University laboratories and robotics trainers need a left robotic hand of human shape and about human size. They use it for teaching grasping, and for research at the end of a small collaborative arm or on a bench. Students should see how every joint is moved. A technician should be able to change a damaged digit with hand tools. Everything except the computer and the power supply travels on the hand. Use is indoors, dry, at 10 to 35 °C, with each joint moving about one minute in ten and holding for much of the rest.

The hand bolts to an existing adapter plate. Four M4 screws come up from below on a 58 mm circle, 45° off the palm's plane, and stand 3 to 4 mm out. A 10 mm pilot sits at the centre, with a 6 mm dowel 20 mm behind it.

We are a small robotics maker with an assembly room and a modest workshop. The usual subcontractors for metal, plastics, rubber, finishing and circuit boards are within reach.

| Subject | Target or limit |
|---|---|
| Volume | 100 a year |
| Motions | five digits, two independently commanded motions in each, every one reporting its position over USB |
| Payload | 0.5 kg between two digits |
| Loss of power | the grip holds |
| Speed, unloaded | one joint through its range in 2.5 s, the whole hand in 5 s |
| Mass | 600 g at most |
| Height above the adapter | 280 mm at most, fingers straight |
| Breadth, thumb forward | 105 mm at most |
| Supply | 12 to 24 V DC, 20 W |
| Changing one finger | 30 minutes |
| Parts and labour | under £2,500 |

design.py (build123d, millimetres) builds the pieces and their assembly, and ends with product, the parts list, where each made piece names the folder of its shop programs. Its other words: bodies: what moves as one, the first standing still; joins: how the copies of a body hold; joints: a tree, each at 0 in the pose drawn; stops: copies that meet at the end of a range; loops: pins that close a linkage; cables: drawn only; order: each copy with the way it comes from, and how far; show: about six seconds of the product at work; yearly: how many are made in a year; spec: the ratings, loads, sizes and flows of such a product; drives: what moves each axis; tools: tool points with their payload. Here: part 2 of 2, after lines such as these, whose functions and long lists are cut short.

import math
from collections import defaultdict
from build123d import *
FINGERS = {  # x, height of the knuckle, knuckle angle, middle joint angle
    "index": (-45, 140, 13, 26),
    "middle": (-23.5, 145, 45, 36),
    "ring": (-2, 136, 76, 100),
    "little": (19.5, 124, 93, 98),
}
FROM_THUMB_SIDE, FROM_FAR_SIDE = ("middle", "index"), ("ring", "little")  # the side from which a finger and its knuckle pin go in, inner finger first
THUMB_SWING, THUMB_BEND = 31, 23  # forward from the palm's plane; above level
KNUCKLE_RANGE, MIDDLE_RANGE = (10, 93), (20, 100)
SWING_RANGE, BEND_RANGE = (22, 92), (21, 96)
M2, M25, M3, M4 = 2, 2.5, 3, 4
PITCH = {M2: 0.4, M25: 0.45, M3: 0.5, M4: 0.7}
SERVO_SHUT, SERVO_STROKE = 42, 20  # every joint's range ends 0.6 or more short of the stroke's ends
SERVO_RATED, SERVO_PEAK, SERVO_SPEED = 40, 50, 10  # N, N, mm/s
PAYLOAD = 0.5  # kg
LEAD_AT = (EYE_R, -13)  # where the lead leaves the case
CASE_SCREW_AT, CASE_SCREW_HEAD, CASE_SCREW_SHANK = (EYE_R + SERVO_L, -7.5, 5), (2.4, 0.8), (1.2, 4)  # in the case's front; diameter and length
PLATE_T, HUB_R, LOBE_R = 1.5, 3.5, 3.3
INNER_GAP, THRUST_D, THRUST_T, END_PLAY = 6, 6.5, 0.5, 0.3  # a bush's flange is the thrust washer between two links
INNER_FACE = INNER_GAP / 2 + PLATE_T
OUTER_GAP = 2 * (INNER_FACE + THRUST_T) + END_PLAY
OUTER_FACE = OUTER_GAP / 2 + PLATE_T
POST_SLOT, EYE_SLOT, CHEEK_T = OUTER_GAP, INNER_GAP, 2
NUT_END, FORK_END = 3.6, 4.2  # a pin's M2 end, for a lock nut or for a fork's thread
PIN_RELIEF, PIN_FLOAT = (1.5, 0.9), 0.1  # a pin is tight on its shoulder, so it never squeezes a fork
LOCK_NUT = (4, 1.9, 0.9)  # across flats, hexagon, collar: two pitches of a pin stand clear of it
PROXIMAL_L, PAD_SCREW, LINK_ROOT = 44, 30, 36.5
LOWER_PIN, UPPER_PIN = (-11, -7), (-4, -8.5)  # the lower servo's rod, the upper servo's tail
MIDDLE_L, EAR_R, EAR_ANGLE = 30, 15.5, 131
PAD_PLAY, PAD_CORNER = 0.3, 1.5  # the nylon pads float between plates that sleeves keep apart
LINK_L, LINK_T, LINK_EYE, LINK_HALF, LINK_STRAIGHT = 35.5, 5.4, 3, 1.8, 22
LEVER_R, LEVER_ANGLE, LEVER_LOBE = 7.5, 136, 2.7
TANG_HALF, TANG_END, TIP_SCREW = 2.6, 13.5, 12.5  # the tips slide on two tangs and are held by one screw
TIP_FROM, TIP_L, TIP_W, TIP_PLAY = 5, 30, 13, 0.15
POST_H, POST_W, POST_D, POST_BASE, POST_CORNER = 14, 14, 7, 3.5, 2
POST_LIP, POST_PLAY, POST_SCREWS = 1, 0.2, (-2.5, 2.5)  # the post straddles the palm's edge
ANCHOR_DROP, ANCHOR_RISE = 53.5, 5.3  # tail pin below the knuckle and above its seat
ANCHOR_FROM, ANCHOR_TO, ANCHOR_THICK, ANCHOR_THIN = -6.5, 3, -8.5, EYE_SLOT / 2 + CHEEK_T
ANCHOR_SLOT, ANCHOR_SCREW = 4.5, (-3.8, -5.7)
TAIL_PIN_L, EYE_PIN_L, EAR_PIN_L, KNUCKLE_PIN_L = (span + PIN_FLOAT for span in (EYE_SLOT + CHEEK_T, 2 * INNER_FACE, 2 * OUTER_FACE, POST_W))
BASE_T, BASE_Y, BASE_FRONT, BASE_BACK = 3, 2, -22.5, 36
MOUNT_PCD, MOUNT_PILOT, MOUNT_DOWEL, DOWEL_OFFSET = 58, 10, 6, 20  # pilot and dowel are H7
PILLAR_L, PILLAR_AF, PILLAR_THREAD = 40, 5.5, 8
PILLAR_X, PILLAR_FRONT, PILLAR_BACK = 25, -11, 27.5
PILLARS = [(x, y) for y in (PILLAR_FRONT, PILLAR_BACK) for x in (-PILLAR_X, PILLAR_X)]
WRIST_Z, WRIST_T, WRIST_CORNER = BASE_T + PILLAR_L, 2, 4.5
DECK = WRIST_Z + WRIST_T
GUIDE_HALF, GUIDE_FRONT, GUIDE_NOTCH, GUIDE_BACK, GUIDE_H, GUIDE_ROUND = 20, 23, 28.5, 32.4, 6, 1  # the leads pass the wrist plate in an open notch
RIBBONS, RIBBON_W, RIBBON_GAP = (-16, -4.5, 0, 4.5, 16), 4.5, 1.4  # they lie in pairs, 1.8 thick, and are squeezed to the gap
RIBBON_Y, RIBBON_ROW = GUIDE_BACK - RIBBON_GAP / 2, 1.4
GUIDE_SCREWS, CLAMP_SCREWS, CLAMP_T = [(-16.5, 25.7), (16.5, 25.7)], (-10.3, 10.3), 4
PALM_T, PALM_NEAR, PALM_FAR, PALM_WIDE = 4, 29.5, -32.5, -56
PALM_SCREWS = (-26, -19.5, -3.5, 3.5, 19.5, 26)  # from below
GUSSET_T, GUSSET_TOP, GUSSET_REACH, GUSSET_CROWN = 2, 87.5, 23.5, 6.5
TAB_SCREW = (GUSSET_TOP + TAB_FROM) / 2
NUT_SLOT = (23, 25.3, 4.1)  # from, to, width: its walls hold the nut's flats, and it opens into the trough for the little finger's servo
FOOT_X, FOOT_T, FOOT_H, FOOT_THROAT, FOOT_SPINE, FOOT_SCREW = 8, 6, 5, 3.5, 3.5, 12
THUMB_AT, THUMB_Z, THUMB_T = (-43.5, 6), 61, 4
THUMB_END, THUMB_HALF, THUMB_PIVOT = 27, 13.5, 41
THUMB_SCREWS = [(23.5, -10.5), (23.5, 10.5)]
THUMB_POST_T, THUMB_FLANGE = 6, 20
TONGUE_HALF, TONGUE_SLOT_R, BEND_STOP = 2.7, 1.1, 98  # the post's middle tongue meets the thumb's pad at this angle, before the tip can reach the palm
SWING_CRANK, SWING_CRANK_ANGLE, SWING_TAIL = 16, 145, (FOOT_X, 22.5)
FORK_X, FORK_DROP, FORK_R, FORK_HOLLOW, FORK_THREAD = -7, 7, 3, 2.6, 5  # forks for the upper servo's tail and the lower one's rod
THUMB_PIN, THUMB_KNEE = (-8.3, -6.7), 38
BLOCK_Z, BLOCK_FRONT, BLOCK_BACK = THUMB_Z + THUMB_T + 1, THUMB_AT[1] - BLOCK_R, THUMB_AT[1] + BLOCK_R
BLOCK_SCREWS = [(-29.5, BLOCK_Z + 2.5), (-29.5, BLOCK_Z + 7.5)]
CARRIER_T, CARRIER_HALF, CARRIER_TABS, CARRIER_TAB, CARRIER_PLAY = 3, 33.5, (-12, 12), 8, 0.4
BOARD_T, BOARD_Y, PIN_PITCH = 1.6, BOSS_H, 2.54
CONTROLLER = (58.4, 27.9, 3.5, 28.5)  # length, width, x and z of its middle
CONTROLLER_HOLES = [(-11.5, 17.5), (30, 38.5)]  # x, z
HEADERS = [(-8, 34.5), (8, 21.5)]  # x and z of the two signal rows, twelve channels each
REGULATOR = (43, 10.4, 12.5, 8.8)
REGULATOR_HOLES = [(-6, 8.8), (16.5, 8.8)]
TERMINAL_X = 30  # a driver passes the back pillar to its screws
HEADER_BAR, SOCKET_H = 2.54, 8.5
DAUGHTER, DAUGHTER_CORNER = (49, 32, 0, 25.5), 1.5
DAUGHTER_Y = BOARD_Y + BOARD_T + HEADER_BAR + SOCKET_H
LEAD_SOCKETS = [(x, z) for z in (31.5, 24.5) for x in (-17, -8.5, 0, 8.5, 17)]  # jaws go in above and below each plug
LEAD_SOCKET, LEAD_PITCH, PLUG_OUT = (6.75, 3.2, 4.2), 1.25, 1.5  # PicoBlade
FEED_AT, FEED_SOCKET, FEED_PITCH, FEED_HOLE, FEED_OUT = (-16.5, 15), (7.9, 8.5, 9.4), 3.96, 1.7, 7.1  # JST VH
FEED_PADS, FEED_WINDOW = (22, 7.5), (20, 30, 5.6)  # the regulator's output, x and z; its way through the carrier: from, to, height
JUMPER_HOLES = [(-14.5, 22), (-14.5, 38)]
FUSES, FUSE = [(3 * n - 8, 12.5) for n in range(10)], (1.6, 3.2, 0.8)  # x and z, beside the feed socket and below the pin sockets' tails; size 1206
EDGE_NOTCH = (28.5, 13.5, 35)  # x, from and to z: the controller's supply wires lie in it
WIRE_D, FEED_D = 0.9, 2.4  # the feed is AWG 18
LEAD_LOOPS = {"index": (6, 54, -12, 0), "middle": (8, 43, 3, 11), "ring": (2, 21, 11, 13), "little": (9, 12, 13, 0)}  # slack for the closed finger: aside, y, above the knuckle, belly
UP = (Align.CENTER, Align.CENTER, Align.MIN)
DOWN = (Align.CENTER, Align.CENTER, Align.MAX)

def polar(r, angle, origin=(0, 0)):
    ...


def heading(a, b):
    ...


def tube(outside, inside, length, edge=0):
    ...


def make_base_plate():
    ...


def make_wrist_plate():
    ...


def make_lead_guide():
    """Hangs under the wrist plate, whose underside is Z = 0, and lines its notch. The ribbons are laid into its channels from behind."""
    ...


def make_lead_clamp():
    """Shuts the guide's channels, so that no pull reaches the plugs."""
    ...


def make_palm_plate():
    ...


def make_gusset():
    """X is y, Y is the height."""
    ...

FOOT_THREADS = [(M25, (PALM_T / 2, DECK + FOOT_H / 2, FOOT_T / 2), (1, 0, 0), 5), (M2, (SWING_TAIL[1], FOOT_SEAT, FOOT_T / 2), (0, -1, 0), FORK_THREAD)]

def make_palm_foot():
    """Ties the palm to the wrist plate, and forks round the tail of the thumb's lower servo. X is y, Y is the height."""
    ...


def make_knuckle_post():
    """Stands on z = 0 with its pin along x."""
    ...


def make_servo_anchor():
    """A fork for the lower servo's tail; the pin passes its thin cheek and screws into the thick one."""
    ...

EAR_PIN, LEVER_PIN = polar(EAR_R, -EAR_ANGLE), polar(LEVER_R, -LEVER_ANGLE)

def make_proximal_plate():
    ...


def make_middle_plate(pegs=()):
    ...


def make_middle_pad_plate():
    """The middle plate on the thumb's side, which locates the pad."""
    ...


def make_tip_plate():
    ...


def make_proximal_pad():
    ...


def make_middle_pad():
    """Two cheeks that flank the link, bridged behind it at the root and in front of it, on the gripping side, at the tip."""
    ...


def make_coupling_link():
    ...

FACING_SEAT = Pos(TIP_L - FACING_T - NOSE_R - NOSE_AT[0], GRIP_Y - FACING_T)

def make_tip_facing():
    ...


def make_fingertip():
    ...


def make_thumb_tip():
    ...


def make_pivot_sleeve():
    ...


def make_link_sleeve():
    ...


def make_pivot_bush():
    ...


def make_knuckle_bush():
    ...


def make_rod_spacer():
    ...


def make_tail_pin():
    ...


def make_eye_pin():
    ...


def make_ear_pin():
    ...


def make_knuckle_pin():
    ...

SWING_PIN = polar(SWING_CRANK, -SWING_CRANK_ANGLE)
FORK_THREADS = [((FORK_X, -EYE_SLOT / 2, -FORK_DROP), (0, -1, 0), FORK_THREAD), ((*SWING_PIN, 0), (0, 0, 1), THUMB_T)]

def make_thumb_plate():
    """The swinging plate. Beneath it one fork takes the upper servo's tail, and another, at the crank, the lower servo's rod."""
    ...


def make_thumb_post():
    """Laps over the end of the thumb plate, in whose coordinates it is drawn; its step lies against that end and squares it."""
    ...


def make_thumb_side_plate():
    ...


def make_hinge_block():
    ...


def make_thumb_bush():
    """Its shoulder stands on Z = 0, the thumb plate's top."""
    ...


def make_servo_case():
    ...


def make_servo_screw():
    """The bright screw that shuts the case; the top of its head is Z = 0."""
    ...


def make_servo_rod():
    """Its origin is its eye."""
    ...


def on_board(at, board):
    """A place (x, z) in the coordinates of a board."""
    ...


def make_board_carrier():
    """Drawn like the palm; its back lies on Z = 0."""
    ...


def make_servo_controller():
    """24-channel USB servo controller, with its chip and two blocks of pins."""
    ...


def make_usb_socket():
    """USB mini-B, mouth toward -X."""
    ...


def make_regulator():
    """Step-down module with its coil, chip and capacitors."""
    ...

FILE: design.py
def make_power_terminal():
    """Two poles at 5 mm; the wires enter from -X."""
    with BuildPart() as terminal:
        with BuildSketch(Plane.XZ):
            Polygon((-4, 0), (3.6, 0), (3.6, 6.4), (3.2, 10), (-2.6, 10), (-4, 6.4), align=None)
        extrude(amount=5, both=True)
        with GridLocations(1, 5, 1, 2):
            with Locations((-4, 0, 3.6)):
                Box(10, 3, 3.6, mode=Mode.SUBTRACT)
            with Locations((0, 0, 8.2)):
                Cylinder(1.9, 3, align=UP, mode=Mode.SUBTRACT)
                Box(3.6, 0.6, 1.6, mode=Mode.SUBTRACT)
    return terminal.part


def make_daughterboard():
    length, width, *_ = DAUGHTER
    with BuildPart() as board:
        with BuildSketch():
            RectangleRounded(length, width, DAUGHTER_CORNER)
            with Locations(on_board(FEED_AT, DAUGHTER)), GridLocations(FEED_PITCH, 1, 2, 1):
                Circle(FEED_HOLE / 2, mode=Mode.SUBTRACT)
        extrude(amount=BOARD_T)
    return board.part


def make_resettable_fuse():
    """Its two notched ends are soldered."""
    width, length, height = FUSE
    with BuildPart() as fuse:
        Box(width, length, height, align=UP)
        with GridLocations(1, length, 1, 2):
            Hole(0.3)
    return fuse.part


def make_pin_socket():
    """Hangs under Z = 0 and takes a block of the controller's pins."""
    with BuildPart() as socket:
        Box(12 * PIN_PITCH, 3 * PIN_PITCH, SOCKET_H, align=DOWN)
        with Locations((0, 0, -SOCKET_H)), GridLocations(PIN_PITCH, PIN_PITCH, 12, 3):
            Box(0.6, 0.6, 6.5, align=UP, mode=Mode.SUBTRACT)
    return socket.part


def keyed_socket(length, width, height):
    with BuildPart() as socket:
        Box(length, width, height, align=UP)
        with Locations((0, 0, 1)):
            Box(length - 1, width - 1, height, align=UP, mode=Mode.SUBTRACT)
        with Locations((0, width / 2, 1)):
            Box(2, 1.2, height, align=UP, mode=Mode.SUBTRACT)  # keyway
    return socket.part


def keyed_plug(length, width, height, out):
    with BuildPart() as plug:
        with Locations((0, 0, 1)):
            Box(length - 0.96, width - 0.96, height - 1 + out, align=UP)
        with Locations((0, width / 2 - 0.5, 1)):
            Box(1.9, 0.9, height - 1, align=UP)  # key
    return plug.part


# ---------------------------------------------------------------- standard parts

HEADS = {  # diameter, height, edge radius, key size (0: cross recess)
    ("ISO7045", 2): (4, 1.6, 0.85, 0), ("ISO7380", 2.5): (4.7, 1.4, 1.15, 1.5), ("ISO7380", 3): (5.7, 1.65, 1.35, 2), ("ISO4762", 2): (3.8, 2, 0.2, 1.5),
    ("ISO10642", 2): (4.48, 0, 0, 1.3), ("ISO10642", 3): (6.72, 0, 0, 2), ("TAPPING", 2.2): (4.2, 1.8, 0.8, 0),
}


def make_screw(standard, d, length):
    head, height, edge, key = HEADS[standard, d]
    with BuildPart() as screw:
        Cylinder(d / 2, length, align=DOWN)
        chamfer(screw.edges().group_by(Axis.Z)[0], 0.12 * d)
        if height:
            Cylinder(head / 2, height, align=UP)
            fillet(screw.edges().group_by(Axis.Z)[-1], edge)
        else:
            Cone(d / 2, head / 2, (head - d) / 2, align=DOWN)
        with BuildSketch(Plane.XY.offset(height)):
            if key:
                RegularPolygon(key / 2, 6, major_radius=False)
            else:
                Rectangle(head / 2, head / 8)
                Rectangle(head / 8, head / 2)
        extrude(amount=-0.4 * d, mode=Mode.SUBTRACT)
    return screw.part


def hexagon(flats, height):
    with BuildPart() as body:
        Cylinder(0.59 * flats, height, align=UP)
        chamfer(body.edges().filter_by(GeomType.CIRCLE), 0.08 * flats)
        with BuildSketch():
            RegularPolygon(flats / 2, 6, major_radius=False)
        extrude(amount=height, mode=Mode.INTERSECT)
    return body.part


def make_nut(d, flats, height, collar=0):
    body = hexagon(flats, height)
    with BuildPart() as nut:
        add(body)
        if collar:
            with Locations((0, 0, height)):
                Cone(0.47 * flats, 0.4 * flats, collar, align=UP)
        Hole(d / 2)
    return nut.part


def make_pillar():
    body = hexagon(PILLAR_AF, PILLAR_L)
    with BuildPart() as pillar:
        add(body)
        with Locations((0, 0, 0), (0, 0, PILLAR_L - PILLAR_THREAD)):
            Cylinder(M3 / 2, PILLAR_THREAD, align=UP, mode=Mode.SUBTRACT)
    return pillar.part


# ---------------------------------------------------------------- putting it together

places, bodies = defaultdict(list), defaultdict(list)
joints, loops, drives, stops, joins, tools, cables = [], [], [], [], [], [], []
servos = {}
FLIP = Rot(180, 0, 0)
NEAR, FAR = Location(), FLIP  # a digit's +Z and -Z sides
UPRIGHT = Plane((0, 0, 0), x_dir=(-1, 0, 0), z_dir=(0, 1, 0)).location  # palm, carrier and boards
SIDEWAYS = Plane.YZ.location  # gusset and foot
FROM_FRONT = Rot(90, 0, 0)


def xyz(v):
    return [round(c, 9) for c in Vector(v)]


def point(frame, x=0, y=0, z=0):
    return xyz((frame * Pos(x, y, z)).position)


def way(frame, x=0, y=0, z=0):
    return xyz((frame * Pos(x, y, z)).position - frame.position)


def put(piece, body, place):
    places[piece].append(place)
    bodies[body].append(f"{piece}-{len(places[piece])}")
    return bodies[body][-1]


def step(copies, towards, travel):
    return {"put": copies if isinstance(copies, list) else [copies], "from": list(towards), "travel": travel}


def fit(piece, body, *frames, travel=22):
    """Puts copies in along their own Z, as screws and nuts go."""
    return step([put(piece, body, frame) for frame in frames], way(frames[0], z=1), travel)


def group(name, steps, towards, travel):
    """Builds something aside and puts it in."""
    return [{"group": name, "steps": steps}, step(f"@{name}", towards, travel)]


def pressed(piece, body, frame, into):
    pressing = fit(piece, body, frame, travel=18)
    joins.append([pressing["put"][0], into, "press"])
    return pressing


def pinned(piece, body, frame, face):
    """A pin from the +Z side through a stack that is 2 x face thick, and the nut on its shoulder."""
    return [fit(piece, body, frame * Pos(0, 0, face)), fit("Lock nut M2", body, frame * Pos(0, 0, -face - PIN_FLOAT) * FLIP, travel=NUT_END + 0.1)]


def tail_pin(body, frame):
    """Through a fork's thin cheek, on the +Z side, and the eye at the origin, into the thick cheek."""
    return fit("Tail pin", body, frame * Pos(0, 0, TAIL_PIN_L - EYE_SLOT / 2), travel=14)


def hinge(name, on, moves, frame, limits=None, angle=0):
    joint = {"name": name, "type": "hinge", "on": on, "moves": moves, "at": point(frame), "axis": way(frame, z=1)}
    joints.append(joint | ({"range": [limit - angle for limit in limits]} if limits else {}))


def loop(first, second, frame):
    loops.append({"between": [first, second], "at": point(frame), "axis": way(frame, z=1)})


def servo(name, on, moves, tail, eye, crank, least):
    """Pins a servo between two frames as the drive of that joint. It is rated on its least lever and peaks only square to the crank; its screw holds without a brake."""
    to = (tail.inverse() * eye).position
    case = tail * Rot(0, 0, heading((0, 0), (to.X, to.Y)))
    out = to.length - SERVO_SHUT
    pair = [put("Servo case", f"{name} servo", case), put("Servo rod", f"{name} rod", case * Pos(to.length, 0))]
    hinge(f"{name} servo rock", on, f"{name} servo", case)
    joints.append({"name": f"{name} stroke", "type": "slide", "on": f"{name} servo", "moves": f"{name} rod", "at": point(case, SERVO_SHUT / 2), "axis": way(case, x=1)})
    loop(f"{name} rod", moves, eye)
    drives.append({"joint": name, "by": pair, "rated": round(SERVO_RATED * least / 1000, 2), "peak": round(SERVO_PEAK * crank / 1000, 2), "speed": round(math.degrees(SERVO_SPEED / crank))})
    servos[name] = case
    return pair + [put("Servo screw", f"{name} servo", case * Pos(*CASE_SCREW_AT) * Rot(0, 90, 0))]


def screwed(screw, body, side, face, pivots):
    return fit(screw, body, *[pivot * side * Pos(0, 0, face) for pivot in pivots])


def sleeved(sleeve, screw, body, gap, pivots):
    """Stands sleeves on the far plate and screws them fast to it."""
    return [fit(sleeve, body, *[pivot * Pos(0, 0, -gap / 2) for pivot in pivots]), screwed(screw, body, FAR, gap / 2 + PLATE_T, pivots)]


def inner_plate(piece, body, frame, side, bushes, spacers):
    """A plate with its bushes, (piece, pivot); the far one also gets the link sleeves at spacers."""
    plate = put(piece, body, frame * Pos(0, 0, INNER_GAP / 2 if side is NEAR else -INNER_FACE))
    steps = [{"put": [plate]}, *[pressed(bush, body, pivot * side * Pos(0, 0, INNER_FACE), plate) for bush, pivot in bushes]]
    return steps if side is NEAR else steps + sleeved("Link sleeve", "Link screw", body, INNER_GAP, spacers)


def fingertip(piece, body, frame, screw_side):
    tip, facing = put(piece, body, frame), put("Tip facing", body, frame * FACING_SEAT)
    joins.append([facing, tip, "glue"])
    tools.append({"on": tip, "at": point(frame, TIP_L - 8, 3), "payload_kg": PAYLOAD / 2})
    return [*group(f"faced {body}", [{"put": [tip]}, step(facing, way(frame, x=1), 26)], way(frame, x=1), 16),
            fit("Tip screw", body, frame * Pos(TIP_SCREW, 0) * screw_side * Pos(0, 0, INNER_FACE))]


def coupling(middle_angle):
    """Angle of the link on the proximal plates, and of the tip on the middle plates."""
    root, joint = (LINK_ROOT - PROXIMAL_L, 0), polar(MIDDLE_L, middle_angle)
    span = math.dist(root, joint)
    link = heading(root, joint) - math.degrees(math.acos((LINK_L ** 2 + span ** 2 - LEVER_R ** 2) / (2 * LINK_L * span)))
    return link, heading(joint, polar(LINK_L, link, root)) + LEVER_ANGLE - middle_angle


def finger(name, x, z, knuckle_angle, middle_angle):
    """Places one finger with its post and both servos; gives the steps that build it and fit it to the palm."""
    first, second, third, coupler = (f"{name} {part}" for part in ("proximal", "middle link", "tip", "coupler"))
    link_angle, tip_angle = coupling(middle_angle)
    root = Plane((x, 0, z), x_dir=(0, 0, 1), z_dir=(1, 0, 0)).location
    proximal = root * Rot(0, 0, knuckle_angle)
    middle = proximal * Pos(PROXIMAL_L, 0) * Rot(0, 0, middle_angle)
    tip = middle * Pos(MIDDLE_L, 0) * Rot(0, 0, tip_angle)
    link = proximal * Pos(LINK_ROOT, 0) * Rot(0, 0, link_angle)
    lever, ear, tail = tip * Pos(*LEVER_PIN), middle * Pos(*EAR_PIN), root * Pos(-ANCHOR_DROP, -ANCHOR_RISE)
    lower_pin, upper_pin = proximal * Pos(*LOWER_PIN), proximal * Pos(*UPPER_PIN)
    spacers = (link, proximal * Pos(PAD_SCREW, 0))  # where sleeves keep the proximal plates apart
    near, thumb_side = (1, 0, 0), name in FROM_THUMB_SIDE
    slant = middle * Rot(0, 0, -26)  # the link's way through its pad
    channel = [way(slant, y=-2 if middle_angle > 60 else 1), way(slant, x=-38)]

    hinge(f"{name} knuckle", "frame", first, proximal, KNUCKLE_RANGE, knuckle_angle)
    hinge(f"{name} middle joint", first, second, middle, MIDDLE_RANGE, middle_angle)
    hinge(f"{name} tip joint", second, third, tip)
    hinge(f"{name} coupler rock", first, coupler, link)
    loop(coupler, third, lever)
    lower = servo(f"{name} knuckle", "frame", first, tail, lower_pin, math.hypot(*LOWER_PIN), 8.8)
    upper = servo(f"{name} middle joint", first, second, upper_pin, ear, EAR_R, 8.1)

    def inner_plates(side, word):
        return [*group(f"{name} {word} proximal plate", inner_plate("Proximal plate", first, proximal, side, [("Knuckle bush", proximal), ("Pivot bush", middle)], spacers), near, 15),
                *group(f"{name} {word} tip plate", inner_plate("Tip plate", third, tip, side, [("Pivot bush", tip)], [lever]), near, 15)]

    def outer_plate(piece, z, inward):
        plate = put(piece, second, middle * Pos(0, 0, z))
        return [{"put": [plate]}, pressed("Rod spacer", second, ear * inward * Pos(0, 0, -OUTER_GAP / 2), plate)]

    padded = [{"put": [put("Middle pad", second, middle * Pos(0, 0, -PAD_PLAY / 2))]}, {"put": [put("Coupling link", coupler, link * Pos(0, 0, -LINK_T / 2))], "path": channel}]
    anchored = [{"put": [put("Servo anchor", "frame", tail)]}, step(lower, (0, 1, 0), 30), tail_pin("frame", tail)]
    build = [
        *outer_plate("Middle pad plate", -OUTER_FACE, NEAR), *sleeved("Pivot sleeve", "Pivot screw", second, OUTER_GAP, (middle, tip)), *inner_plates(FAR, "far"),
        step(put("Proximal pad", first, proximal * Pos(0, 0, -INNER_GAP / 2)), near, 15), *group(f"{name} link and pad", padded, near, 15),
        *inner_plates(NEAR, "near"), screwed("Link screw", first, NEAR, INNER_FACE, spacers), screwed("Link screw", third, NEAR, INNER_FACE, [lever]),
        *group(f"{name} near middle plate", outer_plate("Middle plate", OUTER_GAP / 2, FAR), near, 15), screwed("Pivot screw", second, NEAR, OUTER_FACE, (middle, tip)),
        *fingertip("Fingertip", third, tip, FAR),
        step(upper, way(servos[f"{name} middle joint"], y=-1), 30), *pinned("Ear pin", second, ear * FAR, OUTER_FACE), *pinned("Eye pin", first, upper_pin * FAR, INNER_FACE),
        *group(f"{name} lower servo", anchored, (0, 0, -1), 20), *pinned("Eye pin", first, lower_pin, INNER_FACE),
    ]
    return [
        step(put("Knuckle post", "frame", Pos(x, 0, z - POST_H)), (0, 0, 1), 20),
        fit("Post screw", "frame", *[Pos(x + dx, 0, z - POST_H + POST_BASE) for dx in POST_SCREWS]),
        {"group": f"{name} finger", "steps": build}, {"put": [f"@{name} finger"], "path": [[0, 4, 0], [0, 0, 12], [-110 if thumb_side else 110, 0, 0]]},
        *pinned("Knuckle pin", "frame", root * (FAR if thumb_side else NEAR), POST_W / 2),
        fit("Anchor screw", "frame", Pos(x + ANCHOR_SCREW[1], -PALM_T / 2, z - ANCHOR_DROP + ANCHOR_SCREW[0]) * FROM_FRONT),
    ]


def thumb():
    """Places the thumb with its hinge block and both servos; gives the steps that build it and fit it to the palm."""
    first, second = "thumb root", "thumb link"
    root = Pos(*THUMB_AT, THUMB_Z) * Rot(0, 0, 180 + THUMB_SWING)
    pivot = root * Pos(THUMB_PIVOT, 0, THUMB_POST_T / 2) * Rot(90, 0, 0)
    link = pivot * Rot(0, 0, THUMB_BEND)
    knee, crank = link * Pos(PAD_SCREW, 0), link * Pos(*THUMB_PIN)
    fork = root * Pos(FORK_X, 0, -FORK_DROP) * Rot(90, 0, 0)
    tail = Pos(*SWING_TAIL, THUMB_Z - INNER_GAP / 2) * FLIP
    across, up, down = way(link, z=1), (0, 0, 1), (0, 0, -1)

    hinge("thumb swing", "frame", first, root, SWING_RANGE, THUMB_SWING)
    hinge("thumb bend", first, second, link, BEND_RANGE, THUMB_BEND)
    lower = servo("thumb swing", "frame", first, tail, root * Pos(*SWING_PIN, -INNER_GAP / 2), SWING_CRANK, 12.5)
    upper = servo("thumb bend", first, second, fork, crank, math.hypot(*THUMB_PIN), 7.5)

    def side_plate(side):
        return inner_plate("Thumb side plate", second, link, side, [("Knuckle bush", link)], [knee])

    plate, post, pad = put("Thumb plate", first, root), put("Thumb post", first, root), put("Proximal pad", second, link * Pos(0, 0, -INNER_GAP / 2))
    stops.append({"joint": "thumb bend", "at": BEND_STOP - THUMB_BEND, "between": [pad, post]})
    build_link = [
        *side_plate(FAR), step(pad, across, 15), *group("near thumb side plate", side_plate(NEAR), across, 15), screwed("Link screw", second, NEAR, INNER_FACE, [knee]),
        *fingertip("Thumb tip", second, knee * Rot(0, 0, THUMB_KNEE), NEAR),
    ]
    top, under = root * Pos(0, 0, THUMB_T), root * FLIP
    build = [
        {"put": [plate]}, fit("Swing washer", first, top), step(put("Hinge block", "frame", Pos(0, 0, BLOCK_Z)), up, 20), pressed("Thumb bush", first, top, plate),
        fit("Washer M3", first, under), fit("Swing screw", first, under * Pos(0, 0, 0.5)),
        step(post, up, 15), fit("Short screw", first, *[root * Pos(*at, THUMB_POST_T) for at in THUMB_SCREWS]),
        *group("thumb link", build_link, way(root, x=1), 30), *pinned("Knuckle pin", first, pivot * FAR, POST_W / 2),
        step(upper, down, 30), tail_pin(first, fork * FAR), *pinned("Eye pin", second, crank * FAR, INNER_FACE),
        step(lower, way(root, -1, 0.4), 30), tail_pin(first, root * Pos(*SWING_PIN, -EYE_SLOT / 2) * FLIP),
    ]
    return [
        {"group": "thumb", "steps": build}, {"put": ["@thumb"], "path": [[-FOOT_T - 1, 0, 0], [0, 90, 0]]},
        fit("Anchor screw", "frame", *[Pos(x, -PALM_T / 2, z) * FROM_FRONT for x, z in BLOCK_SCREWS]), tail_pin("frame", tail * FLIP),
    ]


def palm():
    """The palm, its foot and the lead guide on the wrist plate."""
    under = Pos(0, 0, WRIST_Z)
    return [
        {"put": [put("Palm plate", "frame", Pos(0, -PALM_T / 2, 0) * UPRIGHT)]}, step(put("Wrist plate", "frame", under), (0, 0, -1), 20),
        step(put("Lead guide", "frame", under), (0, 1, 0), 15), fit("Board screw", "frame", *[Pos(*at, DECK) for at in GUIDE_SCREWS]),
        fit("Short screw", "frame", *[under * Pos(x, 0) * FLIP for x in PALM_SCREWS]),
        step(put("Palm foot", "frame", Pos(FOOT_X - FOOT_T / 2, 0, 0) * SIDEWAYS), (0, 1, 0), 40),
        fit("Anchor screw", "frame", Pos(FOOT_X, -PALM_T / 2, DECK + FOOT_H / 2) * FROM_FRONT), fit("Foot screw", "frame", under * Pos(FOOT_X, FOOT_SCREW) * FLIP),
    ]


def electronics():
    """The boards on their carrier; gives the steps that build them, and those that plug in the leads, upper row first."""
    def at(place, y):
        return Pos(place[0], y, place[1]) * UPRIGHT

    back, top = (0, 1, 0), BOARD_Y + BOARD_T
    carrier = put("Board carrier", "frame", UPRIGHT)
    controller = [put("Servo controller", "frame", at(CONTROLLER[2:], BOARD_Y)), put("USB socket", "frame", at((CONTROLLER[2] + CONTROLLER[0] / 2 + 0.5, CONTROLLER[3]), top))]
    regulator = [put("Regulator", "frame", at(REGULATOR[2:], BOARD_Y)), put("Power terminal", "frame", at((TERMINAL_X, REGULATOR[3]), top))]
    board = put("Daughterboard", "frame", at(DAUGHTER[2:], DAUGHTER_Y))
    fuses = [put("Resettable fuse", "frame", at(place, DAUGHTER_Y + BOARD_T)) for place in FUSES]
    strips = [put("Pin socket", "frame", at((x, z + math.copysign(PIN_PITCH, z - CONTROLLER[3])), DAUGHTER_Y)) for x, z in HEADERS]
    plugged = [("Lead", at(place, DAUGHTER_Y + BOARD_T)) for place in LEAD_SOCKETS] + [("Feed", at(FEED_AT, DAUGHTER_Y + BOARD_T))]
    sockets, plugs = ([put(f"{kind} {part}", "frame", frame) for kind, frame in plugged] for part in ("socket", "plug"))
    joins.extend([[*controller, "solder"], [*regulator, "solder"]])  # sold soldered together
    joins.extend([part, board, "solder"] for part in strips + sockets + fuses)
    joins.extend([*pair, "press"] for pair in [*zip(plugs, sockets), *[(strip, controller[0]) for strip in strips]])  # plugged by hand and held by sprung contacts
    return [
        {"put": [carrier]}, step(controller, back, 20), step(regulator, back, 20), fit("Board screw", "frame", *[at(place, top) for place in REGULATOR_HOLES]),
        fit("Washer M2", "frame", *[at(place, -CARRIER_T) * FLIP for place in CONTROLLER_HOLES]), fit("Controller screw", "frame", *[at(place, -CARRIER_T - 0.3) * FLIP for place in CONTROLLER_HOLES]),
        fit("Lock nut M2", "frame", *[at(place, top) for place in CONTROLLER_HOLES]),
        {"group": "daughterboard", "steps": [{"put": [board]}, step(strips, (0, -1, 0), 10), step(sockets + fuses, back, 10)]}, step("@daughterboard", back, 20),
    ], [step(row, back, 25) for row in (plugs[:5], plugs[5:10], plugs[10:])]


def hand():
    tab, clamp = Pos(0, 0, TAB_SCREW) * SIDEWAYS, Pos(0, GUIDE_BACK, WRIST_Z - GUIDE_H / 2) * UPRIGHT
    boards, plugging = electronics()
    return [
        {"put": [put("Base plate", "frame", Location())]}, fit("Pillar", "frame", *[Pos(*at, BASE_T) * Rot(0, 0, 15) for at in PILLARS]),
        fit("Base screw", "frame", *[Pos(*at) * FLIP for at in PILLARS]),
        {"group": "electronics", "steps": boards}, step("@electronics", (0, 0, 1), 50),
        {"group": "palm", "steps": palm()}, step("@palm", (0, 0, 1), 30), fit("Pillar screw", "frame", *[Pos(*at, DECK) for at in PILLARS]),
        step(put("Gusset nut", "frame", Pos(NUT_SLOT[1], 0, 0) * tab * FLIP), (0, -1, 0), 10),
        *thumb(), *[s for name in FROM_THUMB_SIDE + FROM_FAR_SIDE for s in finger(name, *FINGERS[name])],
        step(put("Gusset", "frame", Pos(PALM_NEAR - GUSSET_T, 0, 0) * SIDEWAYS), (1, 0, 0), 20), fit("Gusset screw", "frame", Pos(PALM_NEAR, 0, 0) * tab),
        *plugging, fit("Lead clamp", "frame", clamp), fit("Clamp screw", "frame", *[clamp * Pos(x, 0, CLAMP_T) for x in CLAMP_SCREWS]),
    ]


def wire(d, colour, *through):
    cables.append({"d": d, "finish": f"{colour} rubber", "through": [[body, xyz(at), xyz(Vector(towards).normalized())] for body, at, towards in through]})


def lead(name, socket, *route):
    """A servo's four-wire ribbon, from its case along the route (body, point, heading, the way its width lies) to its plug."""
    case, (x, z), across = servos[name], LEAD_SOCKETS[socket], (1, 0, 0)
    row = 1 if socket > 4 else -1
    channel, y = (RIBBONS[socket % 5], RIBBON_Y + row * RIBBON_GAP / 4), RIBBON_Y + RIBBON_ROW
    plug = DAUGHTER_Y + BOARD_T + LEAD_SOCKET[2] + PLUG_OUT
    route = [(f"{name} servo", point(case, *LEAD_AT), way(case, x=-1), way(case, z=1)), *route, *[("frame", (*channel, at), (0, 0, -1), across) for at in (DECK, WRIST_Z - GUIDE_H)],
             ("frame", (x, plug, z), (0, -1, 0), across)]
    for n, colour in enumerate(("black", "#8a5cb8", "#c0281e", "white")):  # ground, feedback, 6 V, command
        points = [(body, Vector(at) + Vector(width) * (n - 1.5) * (WIRE_D + 0.1), towards) for body, at, towards, width in route]
        if (socket, n) == (9, 1):  # this wire's spare length stands out behind the bay
            points[-1:-1] = [("frame", (x + 2, y + 4, z + 8), (0.2, 1, -0.5)), ("frame", (x + 4, y + 9.5, z + 2), (0, -0.2, -1)), ("frame", (x + 2, y + 2.5, z - 1), (-0.3, -1, 0.2))]
        wire(WIRE_D, colour, *points)


def wiring():
    across, down, behind = (1, 0, 0), (0, 0, -1), RIBBON_Y
    for column, (name, (x, z, *_)) in enumerate(FINGERS.items(), 1):
        to, gap = RIBBONS[column], x - 10.75
        aside, y, above, belly = LEAD_LOOPS[name]
        lead(f"{name} knuckle", column, ("frame", ((x + to) / 2, behind - RIBBON_ROW, (z - ANCHOR_DROP + DECK) / 2 + 2), ((to - x) / 30, 0.1, -1), across))
        lead(f"{name} middle joint", column + 5, ("frame", (x - aside, y, z + above), (-0.3, 0.3 if above > 0 else 0, -1), across),
             ("frame", (gap - belly, behind - 2 + belly, z - 35), down, across), ("frame", ((gap + to) / 2, behind + RIBBON_ROW, (z - 35 + DECK) / 2), ((to - gap) / 35, 0, -1), across))
    lead("thumb swing", 0, ("frame", (FOOT_X + 7, 13, DECK + 17), (0, 0.5, 1), (1, 0, 0)), ("frame", (FOOT_X - 2, 20, DECK + 25), (-1, 0.5, 0), (0, 0.7, 0.7)),
         ("frame", (-12, behind - RIBBON_ROW, DECK + 16), (-0.6, 0.1, -1), across))
    edge = PALM_FAR - 2
    lead("thumb bend", 5, ("frame", (edge, 4, DECK - 6), (0, -1, 0), (0, 0, 1)), ("frame", (edge - 0.5, -2, DECK - 0.5), (0, 0, 1), (0, 1, 0)),
         ("frame", (edge + 0.5, 4, DECK + 4), (0.3, 1, 0), (0, 0, -1)), ("frame", (-20, 20, DECK + 3), (0.5, 1, 0), across))
    plug = DAUGHTER_Y + BOARD_T + FEED_SOCKET[2] + FEED_OUT
    for colour, rise, side in (("#d8352a", 1.4, -1), ("black", -1.4, 1)):  # 6 V and ground pass round the front of the bay
        pad, z, x = FEED_PADS[1] + rise, FEED_PADS[1] + rise + 1, FEED_AT[0] + side * FEED_PITCH / 2
        wire(FEED_D, colour, ("frame", (FEED_PADS[0], BOARD_Y, pad), (0, -1, 0)), ("frame", (PILLAR_X, -CARRIER_T, pad), (1, -0.7, 0)),
             ("frame", (30.5, -10.5, z + 1.5), (0, -1, 0)), ("frame", (22, -19.5, z - 0.5), (-1, -0.3, -0.2)),
             ("frame", (0, -20.5, z - 2.3), (-1, 0, 0)), ("frame", (-23, -19, z), (-1, 0.3, 0.1)), ("frame", (-35.5, -2, z + 2.5), (-0.2, 1, 0.1)),
             ("frame", (-34, plug, z + 5), (0, 1, 0.1)), ("frame", ((x - 34) / 2, plug + (x + 34) / 2, FEED_AT[1] + rise / 2 - 1), (1, 0, 0)), ("frame", (x, plug, FEED_AT[1]), (0, -1, 0)))
    x, low, high = EDGE_NOTCH
    for colour, at in (("#d8352a", x + 3.6), ("black", x + 1.4)):  # 6 V and ground for the controller
        wire(2, colour, ("frame", (at - 1, BOARD_Y, low - 0.5), (0.1, -0.7, 1)), ("frame", (at + 0.4, -1.8, (low + high) / 2), (0, 0, 1)), ("frame", (at, BOARD_Y, high - 1), (0, 0.7, 1)))
    (x, low), (_, high) = JUMPER_HOLES
    wire(1.5, "#d8352a", ("frame", (x, BOARD_Y, low), (0, -1, 0)), ("frame", (x, -CARRIER_T, low + 0.5), (0, -1, 0.4)), ("frame", (x, -CARRIER_T - 3.5, (low + high) / 2), (0, 0, 1)),
         ("frame", (x, -CARRIER_T, high - 0.5), (0, 1, 0.4)), ("frame", (x, BOARD_Y, high), (0, 1, 0)))


def flexed(knuckle, middle_joint, names=FINGERS):
    return {f"{name} {joint}": angle - FINGERS[name][k] for name in names for k, joint, angle in ((2, "knuckle", knuckle), (3, "middle joint", middle_joint))}


def thumb_to(swing, bend):
    return {"thumb swing": swing - THUMB_SWING, "thumb bend": bend - THUMB_BEND}


def copies(piece, shape):
    return [place * shape for place in places[piece]]


order = hand()
wiring()

# M2 screws and pins take 0.12 N m on sleeves and shoulders, other M2 screws 0.2, the swing screw 0.6. A digit's near plates are tightened once its pins are in.
# Every thread without a lock nut is set with threadlocker
SCREWS = {
    "Pivot screw": ("ISO7045", 2, 5), "Link screw": ("ISO7045", 2, 4), "Controller screw": ("ISO7045", 2, 12),
    "Post screw": ("ISO4762", 2, 8), "Short screw": ("ISO7045", 2, 6), "Gusset screw": ("ISO10642", 2, 8),
    "Anchor screw": ("ISO7380", 2.5, 8), "Foot screw": ("ISO7380", 2.5, 6), "Swing screw": ("ISO7380", 3, 10), "Pillar screw": ("ISO7380", 3, 8), "Base screw": ("ISO10642", 3, 8),
    "Tip screw": ("TAPPING", 2.2, 9.5), "Board screw": ("TAPPING", 2.2, 6.5), "Clamp screw": ("TAPPING", 2.2, 9.5),
}
BLACK_SCREWS = ("Gusset screw", "Tip screw", "Board screw", "Clamp screw")


def screws(piece):
    return copies(piece, make_screw(*SCREWS[piece]))


if __name__ == "__main__":
    assembly = Compound(children=[
        *copies("Base plate", make_base_plate()),  # Base plate
        *copies("Pillar", make_pillar()),  # Pillar
        *copies("Wrist plate", make_wrist_plate()),  # Wrist plate
        *copies("Lead guide", make_lead_guide()),  # Lead guide
        *copies("Lead clamp", make_lead_clamp()),  # Lead clamp
        *copies("Palm plate", make_palm_plate()),  # Palm plate
        *copies("Gusset", make_gusset()),  # Gusset
        *copies("Palm foot", make_palm_foot()),  # Palm foot
        *copies("Knuckle post", make_knuckle_post()),  # Knuckle post
        *copies("Servo anchor", make_servo_anchor()),  # Servo anchor
        *copies("Proximal plate", make_proximal_plate()),  # Proximal plate
        *copies("Middle plate", make_middle_plate()),  # Middle plate
        *copies("Middle pad plate", make_middle_pad_plate()),  # Middle pad plate
        *copies("Tip plate", make_tip_plate()),  # Tip plate
        *copies("Proximal pad", make_proximal_pad()),  # Proximal pad
        *copies("Middle pad", make_middle_pad()),  # Middle pad
        *copies("Coupling link", make_coupling_link()),  # Coupling link
        *copies("Fingertip", make_fingertip()),  # Fingertip
        *copies("Thumb tip", make_thumb_tip()),  # Thumb tip
        *copies("Tip facing", make_tip_facing()),  # Tip facing
        *copies("Pivot sleeve", make_pivot_sleeve()),  # Pivot sleeve
        *copies("Link sleeve", make_link_sleeve()),  # Link sleeve
        *copies("Pivot bush", make_pivot_bush()),  # Pivot bush
        *copies("Knuckle bush", make_knuckle_bush()),  # Knuckle bush
        *copies("Rod spacer", make_rod_spacer()),  # Rod spacer
        *copies("Tail pin", make_tail_pin()),  # Tail pin
        *copies("Eye pin", make_eye_pin()),  # Eye pin
        *copies("Ear pin", make_ear_pin()),  # Ear pin
        *copies("Knuckle pin", make_knuckle_pin()),  # Knuckle pin
        *copies("Thumb plate", make_thumb_plate()),  # Thumb plate
        *copies("Thumb post", make_thumb_post()),  # Thumb post
        *copies("Thumb side plate", make_thumb_side_plate()),  # Thumb side plate
        *copies("Hinge block", make_hinge_block()),  # Hinge block
        *copies("Thumb bush", make_thumb_bush()),  # Thumb bush
        *copies("Servo case", make_servo_case()),  # Servo case
        *copies("Servo rod", make_servo_rod()),  # Servo rod
        *copies("Servo screw", make_servo_screw()),  # Servo screw
        *copies("Board carrier", make_board_carrier()),  # Board carrier
        *copies("Servo controller", make_servo_controller()),  # Servo controller
        *copies("USB socket", make_usb_socket()),  # USB socket
        *copies("Regulator", make_regulator()),  # Regulator
        *copies("Power terminal", make_power_terminal()),  # Power terminal
        *copies("Daughterboard", make_daughterboard()),  # Daughterboard
        *copies("Resettable fuse", make_resettable_fuse()),  # Resettable fuse
        *copies("Pin socket", make_pin_socket()),  # Pin socket
        *copies("Lead socket", keyed_socket(*LEAD_SOCKET)),  # Lead socket
        *copies("Lead plug", keyed_plug(*LEAD_SOCKET, PLUG_OUT)),  # Lead plug
        *copies("Feed socket", keyed_socket(*FEED_SOCKET)),  # Feed socket
        *copies("Feed plug", keyed_plug(*FEED_SOCKET, FEED_OUT)),  # Feed plug
        *screws("Pivot screw"),  # Pivot screw
        *screws("Link screw"),  # Link screw
        *screws("Controller screw"),  # Controller screw
        *screws("Post screw"),  # Post screw
        *screws("Short screw"),  # Short screw
        *screws("Gusset screw"),  # Gusset screw
        *screws("Anchor screw"),  # Anchor screw
        *screws("Foot screw"),  # Foot screw
        *screws("Swing screw"),  # Swing screw
        *screws("Pillar screw"),  # Pillar screw
        *screws("Base screw"),  # Base screw
        *screws("Tip screw"),  # Tip screw
        *screws("Board screw"),  # Board screw
        *screws("Clamp screw"),  # Clamp screw
        *copies("Lock nut M2", make_nut(M2, *LOCK_NUT)),  # Lock nut M2

        *copies("Gusset nut", make_nut(M2, 4, 1.6)),  # Gusset nut
        *copies("Swing washer", tube(16, 8.4, 1)),  # Swing washer
        *copies("Washer M2", tube(5, 2.2, 0.3)),  # Washer M2
        *copies("Washer M3", tube(7, 3.2, 0.5)),  # Washer M3
    ])

ALUMINIUM, BLUE, BLACK = "aluminium 6061-T6", "#24406e anodised aluminium", "#262626 plastic"
SERVO = "PQ12-type linear servo actuator 6 V, 0.55 A, 100:1, 50 N, stroke 20, with potentiometer feedback of 0 to 3.3 V"
CONTROLLER_UNIT = "24-channel USB servo controller board, 5 to 16 V"
REGULATOR_UNIT = "step-down regulator module 7.5 to 30 V in, 6 V 3 A out, with screw terminal"


def thread(d, at, along, length, male=False):
    return {"male": male, "d": d, "pitch": PITCH[d], "from": xyz(at), "to": xyz(Vector(at) + Vector(along) * length)}


THREADS = {  # where the tail pins screw into other made pieces
    "Tail pin": [thread(M2, (0, 0, -TAIL_PIN_L), (0, 0, -1), FORK_END, male=True)],
    "Servo anchor": [thread(M2, (0, 0, -EYE_SLOT / 2), (0, 0, -1), -ANCHOR_THICK - EYE_SLOT / 2)],
    "Palm foot": [thread(*tap) for tap in FOOT_THREADS],
    "Thumb plate": [thread(M2, *tap) for tap in FORK_THREADS],
}


def made(material, finish, *names):
    return {name: {"folder": name.lower().replace(" ", "_"), "material": material, "finish": finish} | ({"threads": THREADS[name]} if name in THREADS else {}) for name in names}


product = {
    "name": "Humanoid robotic hand",
    "yearly": 100,
    "pieces": {
        **made(ALUMINIUM, BLUE, "Base plate", "Wrist plate", "Palm plate", "Gusset", "Palm foot", "Knuckle post", "Servo anchor", "Proximal plate", "Middle plate",
               "Middle pad plate", "Tip plate", "Thumb plate", "Thumb post", "Thumb side plate", "Hinge block"),
        **made("PA12", BLACK, "Proximal pad", "Middle pad", "Coupling link", "Fingertip", "Thumb tip", "Board carrier", "Lead guide", "Lead clamp"),
        **made("rubber NBR", "black rubber", "Tip facing"),
        **made("brass C360", "brass", "Pivot bush", "Knuckle bush", "Thumb bush"),
        **made("stainless steel 303", "stainless steel", "Pivot sleeve", "Link sleeve", "Rod spacer", "Tail pin", "Eye pin", "Ear pin", "Knuckle pin"),
        **made("FR4", "#c0281e plastic", "Daughterboard"),
        "Servo case": {"bought": SERVO, "material": "PA6-GF30", "finish": BLACK, "grams": 17},
        "Servo rod": {"bought": SERVO, "material": "acetal (POM)", "finish": BLACK, "grams": 2},
        "Servo screw": {"bought": SERVO, "material": "steel", "finish": "zinc steel"},
        "Servo controller": {"bought": CONTROLLER_UNIT, "material": "FR4", "finish": "#1d5a32 plastic", "grams": 11},
        "USB socket": {"bought": CONTROLLER_UNIT, "material": "steel", "finish": "tin", "grams": 1},
        "Regulator": {"bought": REGULATOR_UNIT, "material": "FR4", "finish": "#1d5a32 plastic", "grams": 4},
        "Power terminal": {"bought": REGULATOR_UNIT, "material": "pa66", "finish": "#5fc07a plastic", "grams": 1.8},
        "Pin socket": {"bought": "pin header, female 3x12, 2.54 mm pitch, 8.5 mm high, 3 A", "material": "pbt, glass-filled", "finish": "black plastic", "grams": 1.5},
        "Resettable fuse": {"bought": "resettable fuse, surface-mount 1206, 0.75 A hold, 1.5 A trip, 8 V or more", "material": "FR4", "finish": "#1d5a32 plastic"},
        "Lead socket": {"bought": "PicoBlade header 53047-0410, 4 poles, 1 A", "material": "pa66", "finish": "white plastic", "grams": 0.1},
        "Lead plug": {"bought": "PicoBlade plug 51021-0400, 4 poles, 1 A", "material": "pa66", "finish": "white plastic", "grams": 0.1},
        "Feed socket": {"bought": "JST VH header B2P-VH, 2 poles, 10 A", "material": "pa66", "finish": "white plastic", "grams": 0.6},
        "Feed plug": {"bought": "JST VH plug VHR-2N, 2 poles, 10 A", "material": "pa66", "finish": "white plastic", "grams": 0.7},
        "Pillar": {"bought": "hexagon standoff M3 x 40, female-female, 5.5 across flats, black nickel on brass", "material": "brass", "finish": "blackened steel", "grams": 8.2,
                   "threads": [thread(M3, (0, 0, 0), (0, 0, 1), PILLAR_THREAD), thread(M3, (0, 0, PILLAR_L), (0, 0, -1), PILLAR_THREAD)]},
        **{name: {"bought": f"{kind} {'' if kind == 'TAPPING' else 'M'}{d}x{length}", "finish": "blackened steel" if name in BLACK_SCREWS else "stainless steel"} for name, (kind, d, length) in SCREWS.items()},
        "Lock nut M2": {"bought": "nylon-insert lock nut M2 of the DIN 985 pattern, 4 across flats, 2.8 high, A2", "material": "stainless steel 304", "finish": "stainless steel", "grams": 0.2,
                        "threads": [thread(M2, (0, 0, 0), (0, 0, 1), sum(LOCK_NUT[1:]))]},
        "Gusset nut": {"bought": "ISO4032 M2", "finish": "stainless steel"},
        "Swing washer": {"bought": "plastic washer M8, 8.4 x 16 x 1, thin, nylon", "material": "PA6", "finish": "black plastic"},
        "Washer M3": {"bought": "ISO7089 M3", "finish": "stainless steel"},
        "Washer M2": {"bought": "ISO7089 M2", "finish": "stainless steel"},
    },
    "bodies": bodies,
    "joins": joins,
    "joints": joints,
    "stops": stops,
    "loops": loops,
    "drives": drives,
    "tools": tools,
    # Input: 7.5 to 30 V DC, 20 W or more, at the screw terminal, plus uppermost: 2.7 A at 7.5 V, 1.7 A at 12 V, and 1.5 A is enough only from 13.5 V up.
    # The arm's stop circuit switches it, and a servo holds about 35 N without power. The supply lead has a 3 A fuse and a switch, and each servo's 6 V passes a resettable fuse on the daughterboard.
    # The controller never runs more than five servos at a time: if all five start or stall together they take 2.75 A, and 2.85 with the idle ones and the logic.
    # A servo whose feedback lags has met the object, and is set to where it stands before the next one starts: its motor idles and the lead screw holds.
    # Logic: the controller runs from USB, apart from the servos' rail; only with no computer does it take 6 V, by the two wires at the carrier's edge and the jumper lead.
    # Each servo has its own driver and potentiometer, and one ribbon to its socket: ground, feedback, 6 V, command.
    # Feedback: the potentiometer lies on the servo's own 3.3 V regulator, so the 20 mm stroke reads 0 to 675 of the controller's 1023 counts, whatever the rail does.
    # It reaches the 5 V input through 4.7 k on the daughterboard, which holds the input's clamp under 1.3 mA even with the logic off and the wire shorted to 6 V
    # Command channels, lower and upper servo: thumb 10, 11; little 12, 13; ring 14, 15; middle 16, 17; index 18, 19. Each feedback is ten lower.
    # Each channel's limits are stored in the controller. The thumb's short crank uses 0.7 to 13.6 of its servo's stroke, and its stop follows at 13.9.
    "cables": cables,
    # The servos' eyes are reamed at their bench test, before the first step.
    # A finger comes off with both servos by its knuckle pin and its anchor's screw, the middle and ring fingers after their outer neighbour; the thumb by two screws and a pin.
    # The leads are plugged in last, from the open back of the bay, then laid into the guide and clamped.
    "order": order,
    "show": [
        {"move": flexed(12, 22, ["ring", "little"]) | thumb_to(THUMB_SWING, 90), "seconds": 2.2},
        {"move": flexed(88, 95, ["middle"]) | flexed(13, 54, ["index"]) | thumb_to(89, 23), "seconds": 1.7},
        {"move": flexed(78, 54, ["index"]) | flexed(76, 100, ["ring"]) | flexed(93, 98, ["little"]), "seconds": 2.2},
        {"move": {drive["joint"]: 0 for drive in drives}, "seconds": 1.7},
    ],
    "spec": {"grams": 500, "volts": 12, "watts": 20, "mates": [["Base plate-1", f"PCD {MOUNT_PCD}"]]},
}
